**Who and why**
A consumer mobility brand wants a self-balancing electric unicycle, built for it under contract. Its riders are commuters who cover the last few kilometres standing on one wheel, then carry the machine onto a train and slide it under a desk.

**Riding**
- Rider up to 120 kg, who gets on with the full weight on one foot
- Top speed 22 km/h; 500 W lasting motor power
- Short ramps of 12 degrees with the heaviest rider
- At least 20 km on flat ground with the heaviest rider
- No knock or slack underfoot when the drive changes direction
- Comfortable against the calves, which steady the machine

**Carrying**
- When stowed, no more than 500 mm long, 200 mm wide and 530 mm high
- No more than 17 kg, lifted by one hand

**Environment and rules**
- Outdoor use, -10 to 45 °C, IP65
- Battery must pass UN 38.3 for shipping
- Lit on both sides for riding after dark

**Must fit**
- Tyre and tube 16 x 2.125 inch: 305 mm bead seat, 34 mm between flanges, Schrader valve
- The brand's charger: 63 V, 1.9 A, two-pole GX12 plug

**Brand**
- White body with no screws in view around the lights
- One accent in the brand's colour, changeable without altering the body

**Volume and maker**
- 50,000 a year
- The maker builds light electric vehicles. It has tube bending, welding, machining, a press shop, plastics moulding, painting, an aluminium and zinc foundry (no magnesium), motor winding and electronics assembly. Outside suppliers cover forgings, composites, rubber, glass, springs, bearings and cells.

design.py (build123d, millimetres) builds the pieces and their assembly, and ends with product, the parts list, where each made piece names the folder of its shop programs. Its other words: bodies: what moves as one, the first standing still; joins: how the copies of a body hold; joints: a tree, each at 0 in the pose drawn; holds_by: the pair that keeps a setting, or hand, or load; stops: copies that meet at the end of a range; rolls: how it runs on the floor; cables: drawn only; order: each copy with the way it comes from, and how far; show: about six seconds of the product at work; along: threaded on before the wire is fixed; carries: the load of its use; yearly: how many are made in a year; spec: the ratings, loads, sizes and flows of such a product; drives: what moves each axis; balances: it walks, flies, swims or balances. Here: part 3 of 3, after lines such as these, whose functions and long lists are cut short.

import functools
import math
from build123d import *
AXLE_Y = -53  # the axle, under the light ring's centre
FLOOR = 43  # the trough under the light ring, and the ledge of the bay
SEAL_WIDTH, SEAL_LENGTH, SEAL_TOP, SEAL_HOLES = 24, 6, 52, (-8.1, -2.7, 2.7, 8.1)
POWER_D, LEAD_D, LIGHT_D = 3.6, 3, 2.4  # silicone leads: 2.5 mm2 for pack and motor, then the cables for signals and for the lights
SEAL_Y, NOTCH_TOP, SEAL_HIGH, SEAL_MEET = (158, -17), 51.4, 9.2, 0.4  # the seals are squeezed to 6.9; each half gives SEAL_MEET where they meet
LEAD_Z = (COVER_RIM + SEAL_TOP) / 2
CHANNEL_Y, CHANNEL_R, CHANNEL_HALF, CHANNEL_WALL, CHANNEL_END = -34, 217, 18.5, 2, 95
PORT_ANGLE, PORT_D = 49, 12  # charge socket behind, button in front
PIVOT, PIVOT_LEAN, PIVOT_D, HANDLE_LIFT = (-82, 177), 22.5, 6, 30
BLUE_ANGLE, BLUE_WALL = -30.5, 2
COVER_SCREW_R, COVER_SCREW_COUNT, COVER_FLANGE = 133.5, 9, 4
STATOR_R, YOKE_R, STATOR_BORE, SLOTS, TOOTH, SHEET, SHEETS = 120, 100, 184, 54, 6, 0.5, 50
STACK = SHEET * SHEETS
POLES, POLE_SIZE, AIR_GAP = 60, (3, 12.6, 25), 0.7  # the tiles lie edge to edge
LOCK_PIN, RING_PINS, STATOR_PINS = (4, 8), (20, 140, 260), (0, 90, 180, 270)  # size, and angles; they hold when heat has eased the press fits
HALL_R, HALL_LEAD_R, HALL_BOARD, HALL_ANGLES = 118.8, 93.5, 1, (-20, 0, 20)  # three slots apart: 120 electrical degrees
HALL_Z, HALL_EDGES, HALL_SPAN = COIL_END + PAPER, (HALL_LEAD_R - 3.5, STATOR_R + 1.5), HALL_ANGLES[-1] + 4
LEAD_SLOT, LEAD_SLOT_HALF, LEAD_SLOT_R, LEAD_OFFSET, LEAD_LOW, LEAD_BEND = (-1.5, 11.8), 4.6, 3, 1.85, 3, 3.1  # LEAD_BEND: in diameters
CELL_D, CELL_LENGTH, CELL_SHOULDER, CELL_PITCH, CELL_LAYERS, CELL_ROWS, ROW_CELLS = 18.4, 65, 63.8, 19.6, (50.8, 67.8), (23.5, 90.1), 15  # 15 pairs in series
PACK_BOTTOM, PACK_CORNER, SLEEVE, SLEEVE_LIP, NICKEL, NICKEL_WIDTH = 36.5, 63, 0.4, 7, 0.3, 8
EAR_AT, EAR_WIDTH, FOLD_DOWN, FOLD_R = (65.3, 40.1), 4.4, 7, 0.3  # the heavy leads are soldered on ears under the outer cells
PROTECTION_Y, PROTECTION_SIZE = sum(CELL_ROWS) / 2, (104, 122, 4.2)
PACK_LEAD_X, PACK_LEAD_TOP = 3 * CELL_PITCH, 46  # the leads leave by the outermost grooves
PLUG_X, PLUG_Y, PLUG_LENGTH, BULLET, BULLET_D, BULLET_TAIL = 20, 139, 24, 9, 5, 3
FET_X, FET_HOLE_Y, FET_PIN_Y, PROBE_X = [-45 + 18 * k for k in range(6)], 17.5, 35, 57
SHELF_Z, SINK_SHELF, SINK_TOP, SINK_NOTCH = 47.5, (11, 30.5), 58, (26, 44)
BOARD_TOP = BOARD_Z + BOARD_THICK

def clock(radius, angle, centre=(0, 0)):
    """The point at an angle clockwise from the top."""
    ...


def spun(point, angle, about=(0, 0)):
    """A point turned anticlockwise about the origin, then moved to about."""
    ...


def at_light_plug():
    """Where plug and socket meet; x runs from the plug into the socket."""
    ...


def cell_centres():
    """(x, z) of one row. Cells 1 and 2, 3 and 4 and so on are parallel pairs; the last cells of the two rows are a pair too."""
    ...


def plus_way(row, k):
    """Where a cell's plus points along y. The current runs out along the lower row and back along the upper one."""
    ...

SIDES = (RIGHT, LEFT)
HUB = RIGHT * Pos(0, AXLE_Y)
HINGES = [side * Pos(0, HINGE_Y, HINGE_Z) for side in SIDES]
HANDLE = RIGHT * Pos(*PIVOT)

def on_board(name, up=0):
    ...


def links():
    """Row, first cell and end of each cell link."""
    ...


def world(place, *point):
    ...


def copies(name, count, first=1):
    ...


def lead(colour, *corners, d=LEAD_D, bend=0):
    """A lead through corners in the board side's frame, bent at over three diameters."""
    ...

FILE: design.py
def motor_lead(colour, start, ox, oy, hole, *rest, d=POWER_D):
    """From the stator through the axle, over the hanger behind the dome, and through the lower seal."""
    x, y, high = ox * LEAD_OFFSET, AXLE_Y + oy * LEAD_OFFSET, 58.5 - oy
    foot, fan = SEAL_Y[1] - 7.2, hole + ox * (1 - oy)
    return lead(colour, *start, (48 - 7 * ox, y, LEAD_LOW + x), (x, y, LEAD_LOW + x), (x, y, high), (fan, foot + LEAD_Z - high, high), (hole, foot, LEAD_Z), (hole, -6, LEAD_Z), *rest, d=d, bend=POWER_D)


def about_axle(angle, radius, z):
    return (*clock(radius, angle, (0, AXLE_Y)), z)


def in_pack(x, y, z):
    """From the battery side's frame."""
    return -x, y, -z


def motor_leads():
    leads, over, top = [], BOARD_TOP + 2 * BULLET + 11.5, STACK / 2 + 2
    for colour, name, ox, oy, hole, angle in zip(("yellow", "green", "blue"), "UVW", (-1, -1, 1), (-1, 1, 1), SEAL_HOLES, (120, 60, 48)):
        start = [about_axle(angle, r, top) for r in (YOKE_R - 2.5, 76)]
        leads.append(motor_lead(colour, start, ox, oy, hole, (hole, 18, over), on_board(name, over - BOARD_TOP), on_board(name, 2 * BULLET)))
    start = [about_axle(90, r, HALL_Z - LEAD_D / 2) for r in (HALL_LEAD_R, 85)]  # it leaves from under the board, away from the turning cover
    leads.append(motor_lead("black", start, 1, -1, SEAL_HOLES[3], (SEAL_HOLES[3], 14, 57), (48, 33, 66), on_board("Hall", 24), on_board("Hall", 7), d=LEAD_D))
    lug = SHELF_Z + 1.7
    return leads + [lead("black", (PROBE_X, FET_HOLE_Y + 12, lug), (PROBE_X, 36, lug), (PROBE_X, 36, BOARD_TOP + 13), on_board("sink", 13), on_board("sink", 7), d=1.5)]


def supply_leads():
    leads, level, edge, pad = [], FLOOR + 4.1, PROTECTION_SIZE[0] / 2 - 0.5, PACK_BOTTOM + SLEEVE + 2.4
    for colour, name, right, left, s in (("red", "plus", SEAL_HOLES[2], SEAL_HOLES[3], 1), ("black", "minus", SEAL_HOLES[1], SEAL_HOLES[2], -1)):
        x, y, end = PACK_LEAD_X + 1.9 * s, PLUG_Y + 3.6 * s, 98 - 6 * s
        leads.append(lead(colour, on_board(name), on_board(name, 14), (right, 130, BOARD_TOP + 14), (right, 146, LEAD_Z), (right, 174, LEAD_Z), (left, 174, -LEAD_Z), (left, y, -LEAD_Z), (PLUG_X + 0.5, y, -LEAD_Z), d=POWER_D))
        leads.append(lead(colour, (PLUG_X + PLUG_LENGTH, y, -level), (x, y, -46.4), (x, 118, -42.6), (x, end + 10, -pad - 0.6), (edge, end, -pad), d=POWER_D))
    port = math.degrees(math.atan2(*clock(CHANNEL_R - 9.5, PORT_ANGLE, (0, CHANNEL_Y - AXLE_Y))))
    for colour, hole, z, s in (("yellow", SEAL_HOLES[0], -28, 1), ("black", SEAL_HOLES[1], -24.5, -1)):
        x, y, end = -PACK_LEAD_X - s, PLUG_Y + 2.2 * s, 107 - 3 * s
        leads.append(lead(colour, about_axle(-0.4 * s - port, 220.5, -4.8), about_axle(-0.4 * s - port, 220.5, z), about_axle(-37, 232.5, z), about_axle(-25, 235, z), about_axle(-12, 237.5, z),
                          (hole, 178, z), (hole, 178, -LEAD_Z), (hole, y, -LEAD_Z), (-PLUG_X - 0.5, y, -LEAD_Z)))
        leads.append(lead(colour, (-PLUG_X - PLUG_LENGTH, y, -level), (x, y, -45.6), (x, 122, -43), (x, end + 7, -pad), (-edge, end, -pad), d=1.5))
    hole = SEAL_HOLES[3]
    leads.append(lead("grey", about_axle(port, 220.5, 4.8), about_axle(port, 220.5, 27), about_axle(37, 232.5, 27), about_axle(29, 230, 27), about_axle(14, 217.5, 27), (hole, 172, 27),
                      (hole, 172, LEAD_Z), (hole, 148, LEAD_Z), (12, 133, 62), on_board("button", 19), on_board("button", 7)))
    return leads


def light_leads():
    """Each lies in a loop in the trough, so that a ring can be lifted clear and unplugged."""
    hole, low, joint = SEAL_HOLES[0], LEAD_Z - LIGHT_D - 0.2, tuple((at_light_plug() * Pos(-7, 0)).position)[:2]
    loop = lambda z: [(*joint, z), (*clock(184.5, -5), z), (*clock(184, -15.5), z), (*clock(168.5, -15.5), z)]
    feed = lead("white", *loop(LEAD_Z), (hole, 170, LEAD_Z), (hole, 148, LEAD_Z), (-12, 133, 62), on_board("lights", 19), on_board("lights", 7), d=LIGHT_D)
    way = [*loop(low), (-10.5, 172, low), (-10.5, 177.6, 18)]
    return [feed, lead("white", *way, *[in_pack(*p) for p in way[::-1]], d=LIGHT_D)]


def pack_leads():
    """Heavy leads from the end tabs and between the shared pair's plus poles, and a flat sense lead from each link."""
    (x, z), edge, back = EAR_AT, PROTECTION_SIZE[0] / 2 - 0.5, PACK_BOTTOM + SLEEVE + PROTECTION_SIZE[2]
    ends = [y - CELL_LENGTH / 2 for y in CELL_ROWS]
    leads = [lead(colour, in_pack(-x, y, z), in_pack(-x, y + 7, z), in_pack(-edge, y + 21, z - 0.5), d=POWER_D) for colour, y in zip(("black", "red"), ends)]
    leads.append(lead("red", in_pack(x, ends[0], z), in_pack(x, ends[1] + CELL_LENGTH, z), d=POWER_D))
    for row, k, way in links() + [(0, ROW_CELLS - 3, 1), (1, ROW_CELLS - 3, 1)]:
        x, y = max(-edge, min(edge, cell_centres()[k + 1][0])), CELL_ROWS[row] + way * (CELL_LENGTH + NICKEL) / 2
        rest = [(x, y, back)] if abs(y - PROTECTION_Y) < 2 else [(x, y, back - 0.6), (x, PROTECTION_Y + way * PROTECTION_SIZE[1] / 2, back - 0.6)]
        leads.append(lead("white", *[in_pack(*p) for p in [(x, y, CELL_LAYERS[0] - 2.5), *rest]], d=0.25))
    return leads


def made(folder, material, finish, **more):
    return {"folder": folder, "material": material, "finish": finish, **more}


def bought(name, finish, material, grams, **more):
    return {"bought": name, "finish": finish, "material": material, "grams": grams, **more}


def thread(male, d, pitch, start, end):
    return {"male": male, "d": d, "pitch": pitch, "from": list(start), "to": list(end)}


def put(names, way=None, travel=120, **more):
    return {"put": [names] if isinstance(names, str) else names, **({"from": list(way), "travel": travel} if way else {}), **more}


def each(names, way, travel=120):
    return [put(name, way, travel) for name in names]


OUT = ((1, 0, 0), (-1, 0, 0))  # from the board side, from the battery side
UP, DOWN, AHEAD, BEHIND = (0, 0, 1), (0, 0, -1), (0, 1, 0), (0, -1, 0)


def out_of_channel(angle, way=1):
    y, z = clock(way, angle)
    return 0, round(y, 4), round(z, 4)


def wheel_order():
    covers = [[{"group": f"cover {k}", "steps": [put(f"Motor cover-{k}"), put([f"Bearing outer ring-{k}", f"Bearing inner ring-{k}"], OUT[k % 2], 40),
                                                 put(f"Lip seal-{k}", out, 20), put(f"Cover O-ring-{k}", OUT[k % 2], 20)]},
               put(f"@cover {k}", out), put(copies("Motor screw", COVER_SCREW_COUNT, 1 + COVER_SCREW_COUNT * (k - 1)), out, 40)] for k, out in enumerate(OUT, 1)]
    pins = [put(f"Ring pin-{k}", (0, *[round(-v, 4) for v in spun((1, 0), a)]), 60) for k, a in enumerate(RING_PINS, 1)]
    magnets = copies("Rotor magnet", POLES)  # the north tiles go in by a comb, and the south tiles fill the gaps
    rotor = {"group": "rotor", "steps": [put("Rim-1"), put("Rotor ring-1", OUT[0]), *pins, put(magnets[::2], OUT[0]), put(magnets[1::2], OUT[0]), *covers[1]]}
    steps = [put("Axle-1"), put("Stator carrier-1", OUT[1]), put(copies("Stator pin", len(STATOR_PINS)), OUT[1], 60), *each(copies("Stator lamination", SHEETS), OUT[0]), put("Stator winding-1", in_place="wound"),
             put(copies("Hall sensor", 3), OUT[0]), put("Hall insulator-1", OUT[0]), put("Hall board-1", OUT[0]), put("Axle potting-1", in_place="poured"), put("Wave washer-1", OUT[1], 60),
             rotor, put("@rotor", OUT[1]), *covers[0],  # the far bearing is on the axle before the magnets reach the stator
             put("Inner tube-1", in_place="opened"), put("Tyre-1", in_place="opened")]  # they are levered over the rim's flange
    for k, (out, way) in enumerate(zip(OUT, (AHEAD, BEHIND)), 1):
        steps += [put(f"Hanger-{k}", out, 60), put(copies("Pinch screw", 2, 2 * k - 1), way, 45)]
    return steps


def row_links(row, way):
    return [f"Cell link-{n}" for n, (r, _, w) in enumerate(links(), 1) if (r, w) == (row, way)]


def pack_order():
    rows = []
    for r, lower, upper in ((0, ["End tab-1", "Bridge tab-1"], "Fold link-1"), (1, ["End tab-2"], "Turn link-1")):
        cells, rings = copies("Cell", ROW_CELLS, 1 + r * ROW_CELLS), copies("Cell ring", ROW_CELLS, 1 + r * ROW_CELLS)
        rings = [put([name for k, name in enumerate(rings) if plus_way(r, k) == way], (0, 0, way), 10) for way in (1, -1)]
        rows.append({"group": f"row {r + 1}", "steps": [put(f"Cell cradle-{r + 1}"), put(cells[::2], OUT[0], 30), put(cells[1::2], OUT[1], 30), *rings,
                                                        put(row_links(r, 1) + [upper], UP, 10), put(row_links(r, -1) + lower, DOWN, 10), put(f"Row insulator-{2 * r + 1}", DOWN, 20),
                                                        put(f"Row insulator-{2 * r + 2}", UP if r else OUT[1], 50)]})
    return {"group": "pack", "steps": [rows[0], put("@row 1"), rows[1], put("@row 2", OUT[1], 50), put(copies("Board insulator", 2), OUT[0], 20), put("Protection board-1", OUT[0], 20),
                                       put("Pack sleeve-1", in_place="wound"), put(copies("Pack sealant", 2), in_place="poured"),  # the sleeve is slipped on and shrunk
                                       put(copies("Floor foam", 2), OUT[0], 20), put(copies("Cover foam", 3), OUT[1], 20)]}


def order():
    rear, front, blue = out_of_channel(-PORT_ANGLE), out_of_channel(PORT_ANGLE), out_of_channel(BLUE_ANGLE)
    steps = wheel_order()
    steps += [{"group": "battery shell", "steps": [put("Battery shell-1"), put(copies("Hanger sleeve", 4, 5), OUT[1], 20)]}, put("@battery shell", OUT[1]), put(copies("Hanger screw", 4, 5), OUT[1], 40),
              {"group": "handle", "steps": [put("Handle core-1"), put("Handle grip-1", in_place="poured"), put("Disc spring-1", OUT[0], 20), put("Disc spring-2", OUT[1], 20),  # grease keeps them in their seats
                                            put("Handle bracket-1", out_of_channel(-PIVOT_LEAN, -1), 60), put("Handle pin-1", OUT[1], 40), put("E-clip-1", out_of_channel(-PIVOT_LEAN), 30),
                                            put("Left channel-1", OUT[1], 60), put("Right channel-1", OUT[0], 60), put("Blue piece-1", blue, 60), put("Small screw-1", out_of_channel(BLUE_ANGLE, -1), 30),
                                            put("Charge port-1", rear, 40), put("Panel nut-1", out_of_channel(-PORT_ANGLE, -1), 20), put("Port cap-1", rear, 30),
                                            put("Power button-1", front, 40), put("Panel nut-2", out_of_channel(PORT_ANGLE, -1), 20)]},
              put("@handle", OUT[0], 150), put(copies("Bracket screw", 2, 3), OUT[1], 60),
              {"group": "board shell", "steps": [put("Board shell-1"), put(copies("Hanger sleeve", 4), OUT[0], 20)]},
              put("@board shell", OUT[0]), put(copies("Hanger screw", 4) + copies("Shell screw", 5) + copies("Bracket screw", 2), OUT[0], 70)]
    controller = [put("Sink gasket-1", in_place="poured"),
                  {"group": "controller", "steps": [put("Heat sink-1"), put(copies("Thermal pad", 6), OUT[0], 30), put("Main board-1", OUT[0], 30), put(copies("MOSFET", 6), OUT[0], 30),
                                                    put(copies("MOSFET bush", 6) + ["Sink probe-1"], OUT[0], 30), put(copies("MOSFET screw", 6) + ["Probe screw-1"], OUT[0], 30), put(copies("Phase socket", 3), OUT[0], 20)]},
                  put("@controller", OUT[0], 60), put(copies("Small screw", 8, 2), OUT[0], 50), put(copies("Phase plug", 3), OUT[0], 20)]
    battery = [pack_order(), put("@pack", OUT[1], 60), put(["Power socket-1", "Charge lead socket-1"], OUT[1], 40), put("Power plug-1", AHEAD, 10), put("Charge lead plug-1", BEHIND, 10)]
    seals = ((["Lead seal-1", "Lead seal-3"], ["Lead seal-4", "Lead seal-6"]), (["Lead seal-2", "Blind seal-1"], ["Lead seal-5"]))  # under the leads, and over them
    for k, (out, inside, (under, over), way) in enumerate(zip(OUT, (controller, battery), seals, (AHEAD, BEHIND)), 1):
        along = [round(v, 4) for v in (SIDES[k - 1] * at_light_plug()).x_axis.direction * -1]
        steps += [put(f"Shell magnet-{k}", out, 20), put(f"Vent-{k}", out, 60), put(f"Outer ring-{k}", out), put(copies("Lug screw", 4, 4 * k - 3), out, 30),
                  put(f"Bay gasket-{k}", out, 60), put(under, out, 40), *inside,
                  {"group": f"bay {k}", "steps": [put(f"Bay cover-{k}"), put(f"Leg pad-{k}", out, 60), put(over, OUT[k % 2], 20)]},
                  {"put": [f"@bay {k}"], "path": [[0, 0, 3.2], [80 * out[0], 0, 0]]}, put(copies("Cover screw", 2, 2 * k - 1), out, 50),
                  {"group": f"light {k}", "steps": [put(f"Light ring-{k}"), put(f"LED strip-{k}", OUT[k % 2], 20), {"put": [f"Light plug-{k}"], "path": [[8 * v for v in along], [-20 * out[0], 0, 0]]}]},
                  put(f"@light {k}", out, 60), put(copies("Screw plug", 4, 4 * k - 3), out, 40),
                  {"group": f"pedal {k}", "steps": [put(f"Pedal-{k}"), *each([f"Pedal magnet-{k}", f"Tread plate-{k}", f"Grip sheet-{k}"], OUT[k % 2], 20)]},
                  put(f"@pedal {k}", out, 60), put(copies("Thrust washer", 2, 2 * k - 1), out, 40), put(f"Hinge pin-{k}", way, 180), put(f"Pin set screw-{k}", out, 20), put(f"Pin plug-{k}", out, 20)]
    return steps


def pack_joins():
    cells = copies("Cell", 2 * ROW_CELLS)
    lower, upper = cells[:ROW_CELLS], cells[ROW_CELLS:]
    welds = {f"Cell link-{n}": (lower, upper)[row][k:k + 4] for n, (row, k, _) in enumerate(links(), 1)}  # spot welds
    welds |= {"End tab-1": lower[:2], "End tab-2": upper[:2], "Fold link-1": lower[-3:] + upper[-1:], "Turn link-1": upper[-3:], "Bridge tab-1": lower[-1:]}
    pairs = [[link, cell, "weld"] for link, welded in welds.items() for cell in welded]
    pairs += [pair for k, cell in enumerate(cells) for pair in ([cell, f"Cell cradle-{1 + k // ROW_CELLS}", "glue"], [f"Cell ring-{k + 1}", cell, "glue"])]
    pairs += [[f"Row insulator-{2 * row + end}", row_links(row, way)[1], "glue"] for row in (0, 1) for end, way in ((1, -1), (2, 1))] + [["Row insulator-2", "Row insulator-3", "glue"]]
    pairs += [[name, "Protection board-1", "glue"] for name in copies("Board insulator", 2)]
    return pairs + [[name, "Pack sleeve-1", "glue"] for name in ["Protection board-1"] + copies("Pack sealant", 2) + copies("Floor foam", 2) + copies("Cover foam", 3)]


def joins():
    sheets = copies("Stator lamination", SHEETS)
    pairs = [["Stator carrier-1", "Axle-1", "press"], ["Rotor ring-1", "Rim-1", "press"], ["Stator winding-1", sheets[-1], "tie"], ["Hall insulator-1", "Stator winding-1", "glue"],
             ["Hall board-1", "Hall insulator-1", "glue"], ["Handle grip-1", "Handle core-1", "overmould"], ["Port cap-1", "Charge port-1", "press"],
             ["Power plug-1", "Power socket-1", "press"], ["Charge lead plug-1", "Charge lead socket-1", "press"], ["Tyre-1", "Rim-1", "press"],
             ["Sink gasket-1", "Board shell-1", "glue"], ["Sink gasket-1", "Heat sink-1", "glue"], ["Blind seal-1", "Bay gasket-2", "glue"], ["Axle potting-1", "Axle-1", "glue"]]
    for k, side in enumerate((1, 2, 1), 1):
        pairs += [[f"Phase socket-{k}", "Main board-1", "solder"], [f"Phase plug-{k}", f"Phase socket-{k}", "press"],
                  [f"Lead seal-{k}", f"Bay gasket-{side}", "glue"], [f"Lead seal-{k + 3}", f"Bay cover-{side}", "glue"]]
    pairs += [[sheet, "Stator carrier-1", "glue"] for sheet in sheets]
    pairs += [[name, "Rotor ring-1", "glue"] for name in copies("Rotor magnet", POLES)]
    pairs += [[name, piece, "press"] for name in copies("Ring pin", len(RING_PINS)) for piece in ("Rotor ring-1", "Rim-1")]
    pairs += [[name, piece, "glue"] for name in copies("Stator pin", len(STATOR_PINS)) for piece in ("Stator carrier-1", "Axle-1")]
    pairs += [[name, "Hall board-1", "solder"] for name in copies("Hall sensor", 3)] + [[name, "Main board-1", "solder"] for name in copies("MOSFET", 6)]
    for k, half in enumerate(("Board shell-1", "Battery shell-1"), 1):
        pairs += [[f"Bearing outer ring-{k}", f"Motor cover-{k}", "press"], [f"Lip seal-{k}", f"Motor cover-{k}", "press"], [f"Hanger-{k}", "Axle-1", "clamp"], [f"Light ring-{k}", half, "snap"],
                  [f"LED strip-{k}", f"Light ring-{k}", "glue"], [f"Light plug-{k}", f"LED strip-{k}", "press"], [f"Leg pad-{k}", f"Bay cover-{k}", "glue"], [f"Shell magnet-{k}", half, "glue"],
                  [f"Bay gasket-{k}", half, "glue"], [f"Vent-{k}", half, "glue"], [f"Pedal magnet-{k}", f"Pedal-{k}", "glue"], [f"Pin plug-{k}", f"Pin set screw-{k}", "press"],
                  [f"Tread plate-{k}", f"Pedal-{k}", "glue"], [f"Grip sheet-{k}", f"Tread plate-{k}", "glue"]]
        pairs += [[name, half, "press"] for name in copies("Hanger sleeve", 4, 4 * k - 3) + copies("Screw plug", 4, 4 * k - 3)]
    return pairs + pack_joins()


PANEL_THREAD = [thread(True, PORT_D, 0.75, (0, 0, 0), (0, 0, -8))]
RIDER = 1180  # newtons: 120 kg

product = {
    "name": "Self-balancing electric unicycle",
    "yearly": 50000,
    "balances": True,
    "pieces": {
        "Axle": made("axle", "alloy steel 42CrMo4", "zinc steel"),
        "Stator carrier": made("stator_carrier", "aluminium A380", "aluminium"),
        "Stator pin": bought("parallel pin 4 x 8, tolerance m6", "steel", "free-cutting steel 11SMnPb30", 0.8),
        "Stator lamination": made("stator_lamination", "electrical steel M400-50A", "steel"),
        "Stator winding": bought("enamelled copper wire 0.8, wound and varnished for a 55.5 V 500 W brushless hub motor", "copper", "copper", 820),  # the maker winds it, six turns of seven strands a tooth, over slot liners
        "Hall insulator": made("hall_insulator", "card", "green plastic"),
        "Hall board": made("hall_board", "FR4", "green plastic"),
        "Hall sensor": bought("SS41F Hall latch 5 V, commutation encoder", "black plastic", "epoxy", 0.1),
        "Axle potting": bought("neutral-cure RTV silicone sealant", "grey rubber", "silicone", 2),
        "Rim": made("rim", "aluminium A380", "aluminium"),
        "Rotor ring": made("rotor_ring", "mild steel S235", "zinc steel"),
        "Ring pin": bought("parallel pin 4 x 8, tolerance m6", "steel", "free-cutting steel 11SMnPb30", 0.8),
        "Rotor magnet": bought("neodymium tile N38SH 25 x 12.6 x 3", "nickel", "neodymium", 7.2),
        "Motor cover": made("motor_cover", "aluminium A380", "black paint"),
        "Cover O-ring": {"bought": "ORING 254x1.5"},
        "Motor screw": {"bought": "ISO4762 M5x12"},  # with a locking patch, as are the pinch, hanger, bracket and pin set screws
        "Bearing inner ring": {"bought": "BEARING 6005"},  # 2RS, with the C3 clearance that its tight seat needs
        "Bearing outer ring": {"bought": "BEARING 6005"},
        "Wave washer": bought("wave spring washer 25.3 x 31 x 0.4, 1.5 high, for ball bearings", "blackened steel", "spring steel", 0.8, flexible=True),
        "Lip seal": bought("radial lip seal 25 x 35 x 4", "black rubber", "rubber NBR", 3),
        "Inner tube": bought("inner tube 16 x 2.125 with bent Schrader valve", "black rubber", "rubber", 170),
        "Tyre": bought("unicycle tyre 16 x 2.125 for a 305 bead seat, 406 x 54 at most when mounted and pumped", "black rubber", "rubber NR", 720),
        "Hanger": made("hanger", "aluminium 6061-T6", "aluminium"),  # solution treated, quenched and aged to T6 after forging
        "Pinch screw": {"bought": "ISO4762 M6x40"},  # class 10.9, at 12 N m
        "Board shell": made("board_shell", "PC", "#eceef4 plastic"),
        "Battery shell": made("battery_shell", "PC", "#eceef4 plastic"),
        "Hanger sleeve": bought("headed and knurled compression limiter for M5, 7.5 x 2.5", "zinc steel", "free-cutting steel 11SMnPb30", 0.9),
        "Hanger screw": {"bought": "ISO7380 M5x12"},
        "Screw plug": bought("push-in silicone cap for an 11 mm screw well", "#eceef4 rubber", "silicone", 0.2),
        "Shell screw": {"bought": "TAPPING 3.5x25"},
        "Lug screw": {"bought": "TAPPING 3.5x13"},
        "Cover screw": {"bought": "TAPPING 3.5x13"},
        "Small screw": {"bought": "TAPPING 2.9x9.5"},
        "Shell magnet": {"bought": "MAGNET 12x5"},
        "Vent": bought("vent membrane 10, IP67, on a self-adhesive polyester ring", "white plastic", "PET", 0.1),
        "Right channel": made("right_channel", "PC", "black plastic"),
        "Left channel": made("left_channel", "PC", "black plastic"),
        "Charge port": bought("GX12 two-pole aviation socket 63 V 5 A, IP65", "nickel", "brass", 7, threads=PANEL_THREAD),
        "Port cap": bought("dust cap for GX12", "grey rubber", "silicone", 1),
        "Power button": bought("12 mm push button switch 24 V 2 A, momentary, IP67", "stainless steel", "stainless steel 304", 7, threads=PANEL_THREAD),
        "Panel nut": bought("panel nut M12 x 0.75", "nickel", "brass", 1.7, threads=[thread(False, PORT_D, 0.75, (0, 0, 0), (0, 0, 2.5))]),
        "Blue piece": made("blue_piece", "ABS", "#2f6fb8 paint"),
        "Handle bracket": made("handle_bracket", "stainless steel 304", "stainless steel"),
        "Bracket screw": {"bought": "ISO4762 M4x8"},
        "Handle core": made("handle_core", "aluminium A380", "black paint"),
        "Handle grip": made("handle_grip", "foam", "#23252d plastic"),
        "Handle pin": made("handle_pin", "cold-heading steel C10C", "zinc steel"),
        "Disc spring": bought("disc spring DIN 2093 B 12.5, 12.5 x 6.2 x 0.5", "stainless steel", "stainless steel 304", 0.4, flexible=True),
        "E-clip": {"bought": "DIN6799 5"},
        "Outer ring": made("outer_ring", "PC", "#eceef4 plastic"),
        "Light ring": made("light_ring", "PC", "#14161d plastic"),  # smoked
        "LED strip": bought("flexible LED strip 5 mm, silicone-coated IP65, 20 x SK6812 RGB, 5 V 3 W, with a three-pole socket", "white plastic", "polyimide", 7),
        "Light plug": bought("sealed three-pole wire connector, latching plug, 3 A, IP67", "white plastic", "PA6", 0.5),
        "Bay cover": made("bay_cover", "PC-ABS V0", "black plastic"),
        "Leg pad": made("leg_pad", "foam", "#a9b1c0 plastic"),
        "Bay gasket": made("bay_gasket", "foam", "black rubber"),  # closed-cell nitrile sponge, as are the two below
        "Lead seal": made("lead_seal", "foam", "white rubber"),
        "Blind seal": made("blind_seal", "foam", "black rubber"),
        "Sink gasket": bought("MS-polymer sealant, a bead 5 wide", "white rubber", "rubber", 2.5),
        "Heat sink": made("heat_sink", "aluminium 6063-T6", "aluminium"),
        "Thermal pad": bought("insulating thermal pad for TO-220, 18 x 13 x 0.15, polyimide, 0.9 K/W", "#d9b53a plastic", "polyimide", 0.1),
        "Main board": made("main_board", "FR4", "green plastic"),
        "MOSFET": bought("IRFB4110 MOSFET 100 V 120 A, TO-220", "black plastic", "epoxy", 2),
        "MOSFET bush": bought("insulating bush for TO-220, M3", "white plastic", "PPS-GF40", 0.1),
        "MOSFET screw": {"bought": "ISO7045 M3x8"},
        "Sink probe": bought("NTC thermistor 10 k in an M3 ring lug", "nickel", "brass", 0.7),
        "Probe screw": {"bought": "ISO7045 M3x6"},
        "Phase socket": bought("5 mm bullet connector 80 A, socket, gold-plated", "brass", "brass", 1.2),
        "Phase plug": bought("5 mm bullet connector 80 A, plug in its insulating sleeve", "black plastic", "brass", 2),
        "Cell": bought("lithium-ion cell 18650, 3.7 V 2.9 Ah 15 A, in a nickel-plated steel can with a PET wrap", "nickel", "steel DC01", 45),
        "Cell ring": bought("self-adhesive fish-paper ring for the plus pole, 18 x 8 x 0.5", "green plastic", "card", 0.1),
        "Cell cradle": made("cell_cradle", "PC-ABS V0", "black plastic"),
        "Cell link": made("cell_link", "steel DC01", "nickel"),
        "End tab": made("end_tab", "steel DC01", "nickel"),
        "Fold link": made("fold_link", "steel DC01", "nickel"),

        "Turn link": made("turn_link", "steel DC01", "nickel"),
        "Bridge tab": made("bridge_tab", "steel DC01", "nickel"),
        "Row insulator": made("row_insulator", "card", "green plastic"),
        "Board insulator": made("board_insulator", "card", "green plastic"),
        "Protection board": bought("15S lithium battery protection board 55.5 V 5.8 Ah, 30 A lasting, trips at 60 A, with balancing, thermistor, and a charge port of its own that opens at 90 % charge, behind a blocking diode and a 3 A fuse",
                                   "green plastic", "FR4", 75),
        "Pack sleeve": bought("heat-shrink sleeve 0.4", "#0b5fd0 plastic", "PVC", 28, flexible=True),
        "Pack sealant": bought("MS-polymer sealant, a bead 3.5 wide", "white rubber", "rubber", 1),
        "Floor foam": made("floor_foam", "foam", "white plastic"),
        "Cover foam": made("cover_foam", "foam", "white plastic"),
        "Power socket": bought("XT60 male connector 60 A", "#f0a818 plastic", "PA6", 3.5),
        "Power plug": bought("XT60 female connector 60 A", "#f0a818 plastic", "PA6", 3.5),
        "Charge lead socket": bought("two-pole wire connector SM, receptacle, 3 A", "black plastic", "PA6", 1),
        "Charge lead plug": bought("two-pole wire connector SM, plug, 3 A", "black plastic", "PA6", 1),
        "Pedal": made("pedal", "aluminium 6061-T6", "#78849a paint"),  # forged and aged as the hanger is
        "Tread plate": made("tread_plate", "aluminium 5052-H32", "aluminium"),
        "Grip sheet": made("grip_sheet", "rubber NBR", "#5a5e66 rubber"),
        "Pedal magnet": {"bought": "MAGNET 12x5"},
        "Hinge pin": made("hinge_pin", "bolt steel 23MnB4", "zinc steel"),  # greased at assembly
        "Thrust washer": bought("acetal spacer washer 10.2 x 14 x 4", "white plastic", "acetal (POM)", 1),
        "Pin set screw": {"bought": "ISO4026 M5x5"},
        "Pin plug": bought("silicone plug for a 2.5 mm hexagon socket", "grey rubber", "silicone", 0.1),
    },
    "bodies": {
        "frame": [],
        "wheel": ["Rim-1", "Rotor ring-1", "Tyre-1", "Inner tube-1", *copies("Ring pin", len(RING_PINS)), *copies("Rotor magnet", POLES), *copies("Motor screw", 2 * COVER_SCREW_COUNT),
                  *copies("Motor cover", 2), *copies("Cover O-ring", 2), *copies("Bearing outer ring", 2), *copies("Lip seal", 2)],
        "right pedal": ["Pedal-1", "Tread plate-1", "Grip sheet-1", "Pedal magnet-1"],
        "left pedal": ["Pedal-2", "Tread plate-2", "Grip sheet-2", "Pedal magnet-2"],
        "handle": ["Handle core-1", "Handle grip-1", *copies("Disc spring", 2)],
    },
    "joins": joins(),
    "joints": [
        {"name": "wheel", "type": "hinge", "on": "frame", "moves": "wheel", "at": world(HUB, 0, 0, 0), "axis": [-1, 0, 0]},
        {"name": "right pedal", "type": "hinge", "on": "frame", "moves": "right pedal", "at": world(HINGES[0], 0, 0, 0), "axis": [0, 1, 0], "range": [0, 90], "holds_by": ["Pedal magnet-1", "Shell magnet-1"]},
        {"name": "left pedal", "type": "hinge", "on": "frame", "moves": "left pedal", "at": world(HINGES[1], 0, 0, 0), "axis": [0, -1, 0], "range": [0, 90], "holds_by": ["Pedal magnet-2", "Shell magnet-2"]},
        {"name": "handle", "type": "hinge", "on": "frame", "moves": "handle", "at": world(HANDLE, 0, 0, 0), "axis": [1, 0, 0], "range": [0, HANDLE_LIFT], "holds_by": ["Disc spring-1", "Handle bracket-1"]},
    ],
    "stops": [
        {"joint": "right pedal", "at": 90, "between": ["Pedal-1", "Hanger-1"]}, {"joint": "right pedal", "at": 0, "between": ["Pedal magnet-1", "Shell magnet-1"]},
        {"joint": "left pedal", "at": 90, "between": ["Pedal-2", "Hanger-2"]}, {"joint": "left pedal", "at": 0, "between": ["Pedal magnet-2", "Shell magnet-2"]},
        {"joint": "handle", "at": 0, "between": ["Handle core-1", "Handle bracket-1"]}, {"joint": "handle", "at": HANDLE_LIFT, "between": ["Handle core-1", "Handle bracket-1"]},
    ],
    "drives": [{"joint": "wheel", "by": ["Stator winding-1", "Rotor ring-1"], "rated": 17, "peak": 69, "speed": 1722}],  # 500 W at 22 km/h; 1.14 N m an ampere
    "rolls": {"along": [0, 1, 0], "wheels": [["wheel", "Tyre-1"]], "driven_by": "wheel"},
    "carries": [{"on": ["Pedal-1", "Pedal-2"], "newtons": RIDER}],
    # Supply: the pack, 15 pairs in series, 55.5 V (63 V full), 5.8 Ah, through its protection board, the XT60 and the red and black leads to the main board's fuse.
    # The controller draws 27 A (1500 W) at most, so the peak torque holds to 12 km/h; it beeps and tilts the pedals back before that limit, from 62 N m, at a hot sink, and when braking brings the pack to 95 % charge.
    # Rails on the main board: 55.5 V to the bridge; 12 V 1 A to the gate drivers; 5 V 2 A to Hall sensors and buzzer; a short-proof 5 V 2 A of their own to the lights; 3.3 V 0.2 A to processor, gyroscope and radio.
    # Motor, 15 A rated and 60 A peak: six MOSFETs, three 80 A bullet plugs, then the yellow, green and blue leads through the axle. Hall sensors: the black five-core lead beside them.
    # Power button: the grey two-core lead. Sink probe: the thin black two-core lead. Lights: a white three-core lead to the right strip's plug, and a second from there to the left strip's plug.
    # Charging, 63 V 1.9 A: the port, the yellow and black leads and their plug, to the protection board's charge port, whose diode keeps the pins dead and whose 3 A fuse guards the leads.
    # Cells: a white sense lead from each link, and a black and a red lead from the end tabs, to the protection board; a red lead from the bridge tab to the turn link.
    # The leads' small JST plugs on the main board are left undrawn
    # There is no brake and no stop button: the motor brakes, and the processor cuts the bridge after a fall.
    "cables": motor_leads() + supply_leads() + light_leads() + pack_leads(),
    "order": order(),
    "show": [
        {"move": {"handle": HANDLE_LIFT}, "seconds": 0.7},
        {"move": {"handle": 0, "right pedal": 90, "left pedal": 90}, "seconds": 1.2},
        {"light": True, "move": {"wheel": 360}, "seconds": 2},
        {"move": {"wheel": 0}, "seconds": 1.6},
        {"move": {"right pedal": 0, "left pedal": 0}, "seconds": 0.8},
    ],
    "spec": {
        "size": [453, 175, 476], "grams": 15300, "volts": 55.5, "watts": 500, "ip": 65, "celsius": [-10, 45], "use": "vehicle, outdoor", "rpm": 287,
        "loads": [{"joint": "right pedal", "newtons": RIDER / 2}, {"joint": "left pedal", "newtons": RIDER / 2}, {"joint": "handle", "newtons": 140}, {"joint": "wheel", "newton_metres": 69}],
    },
}
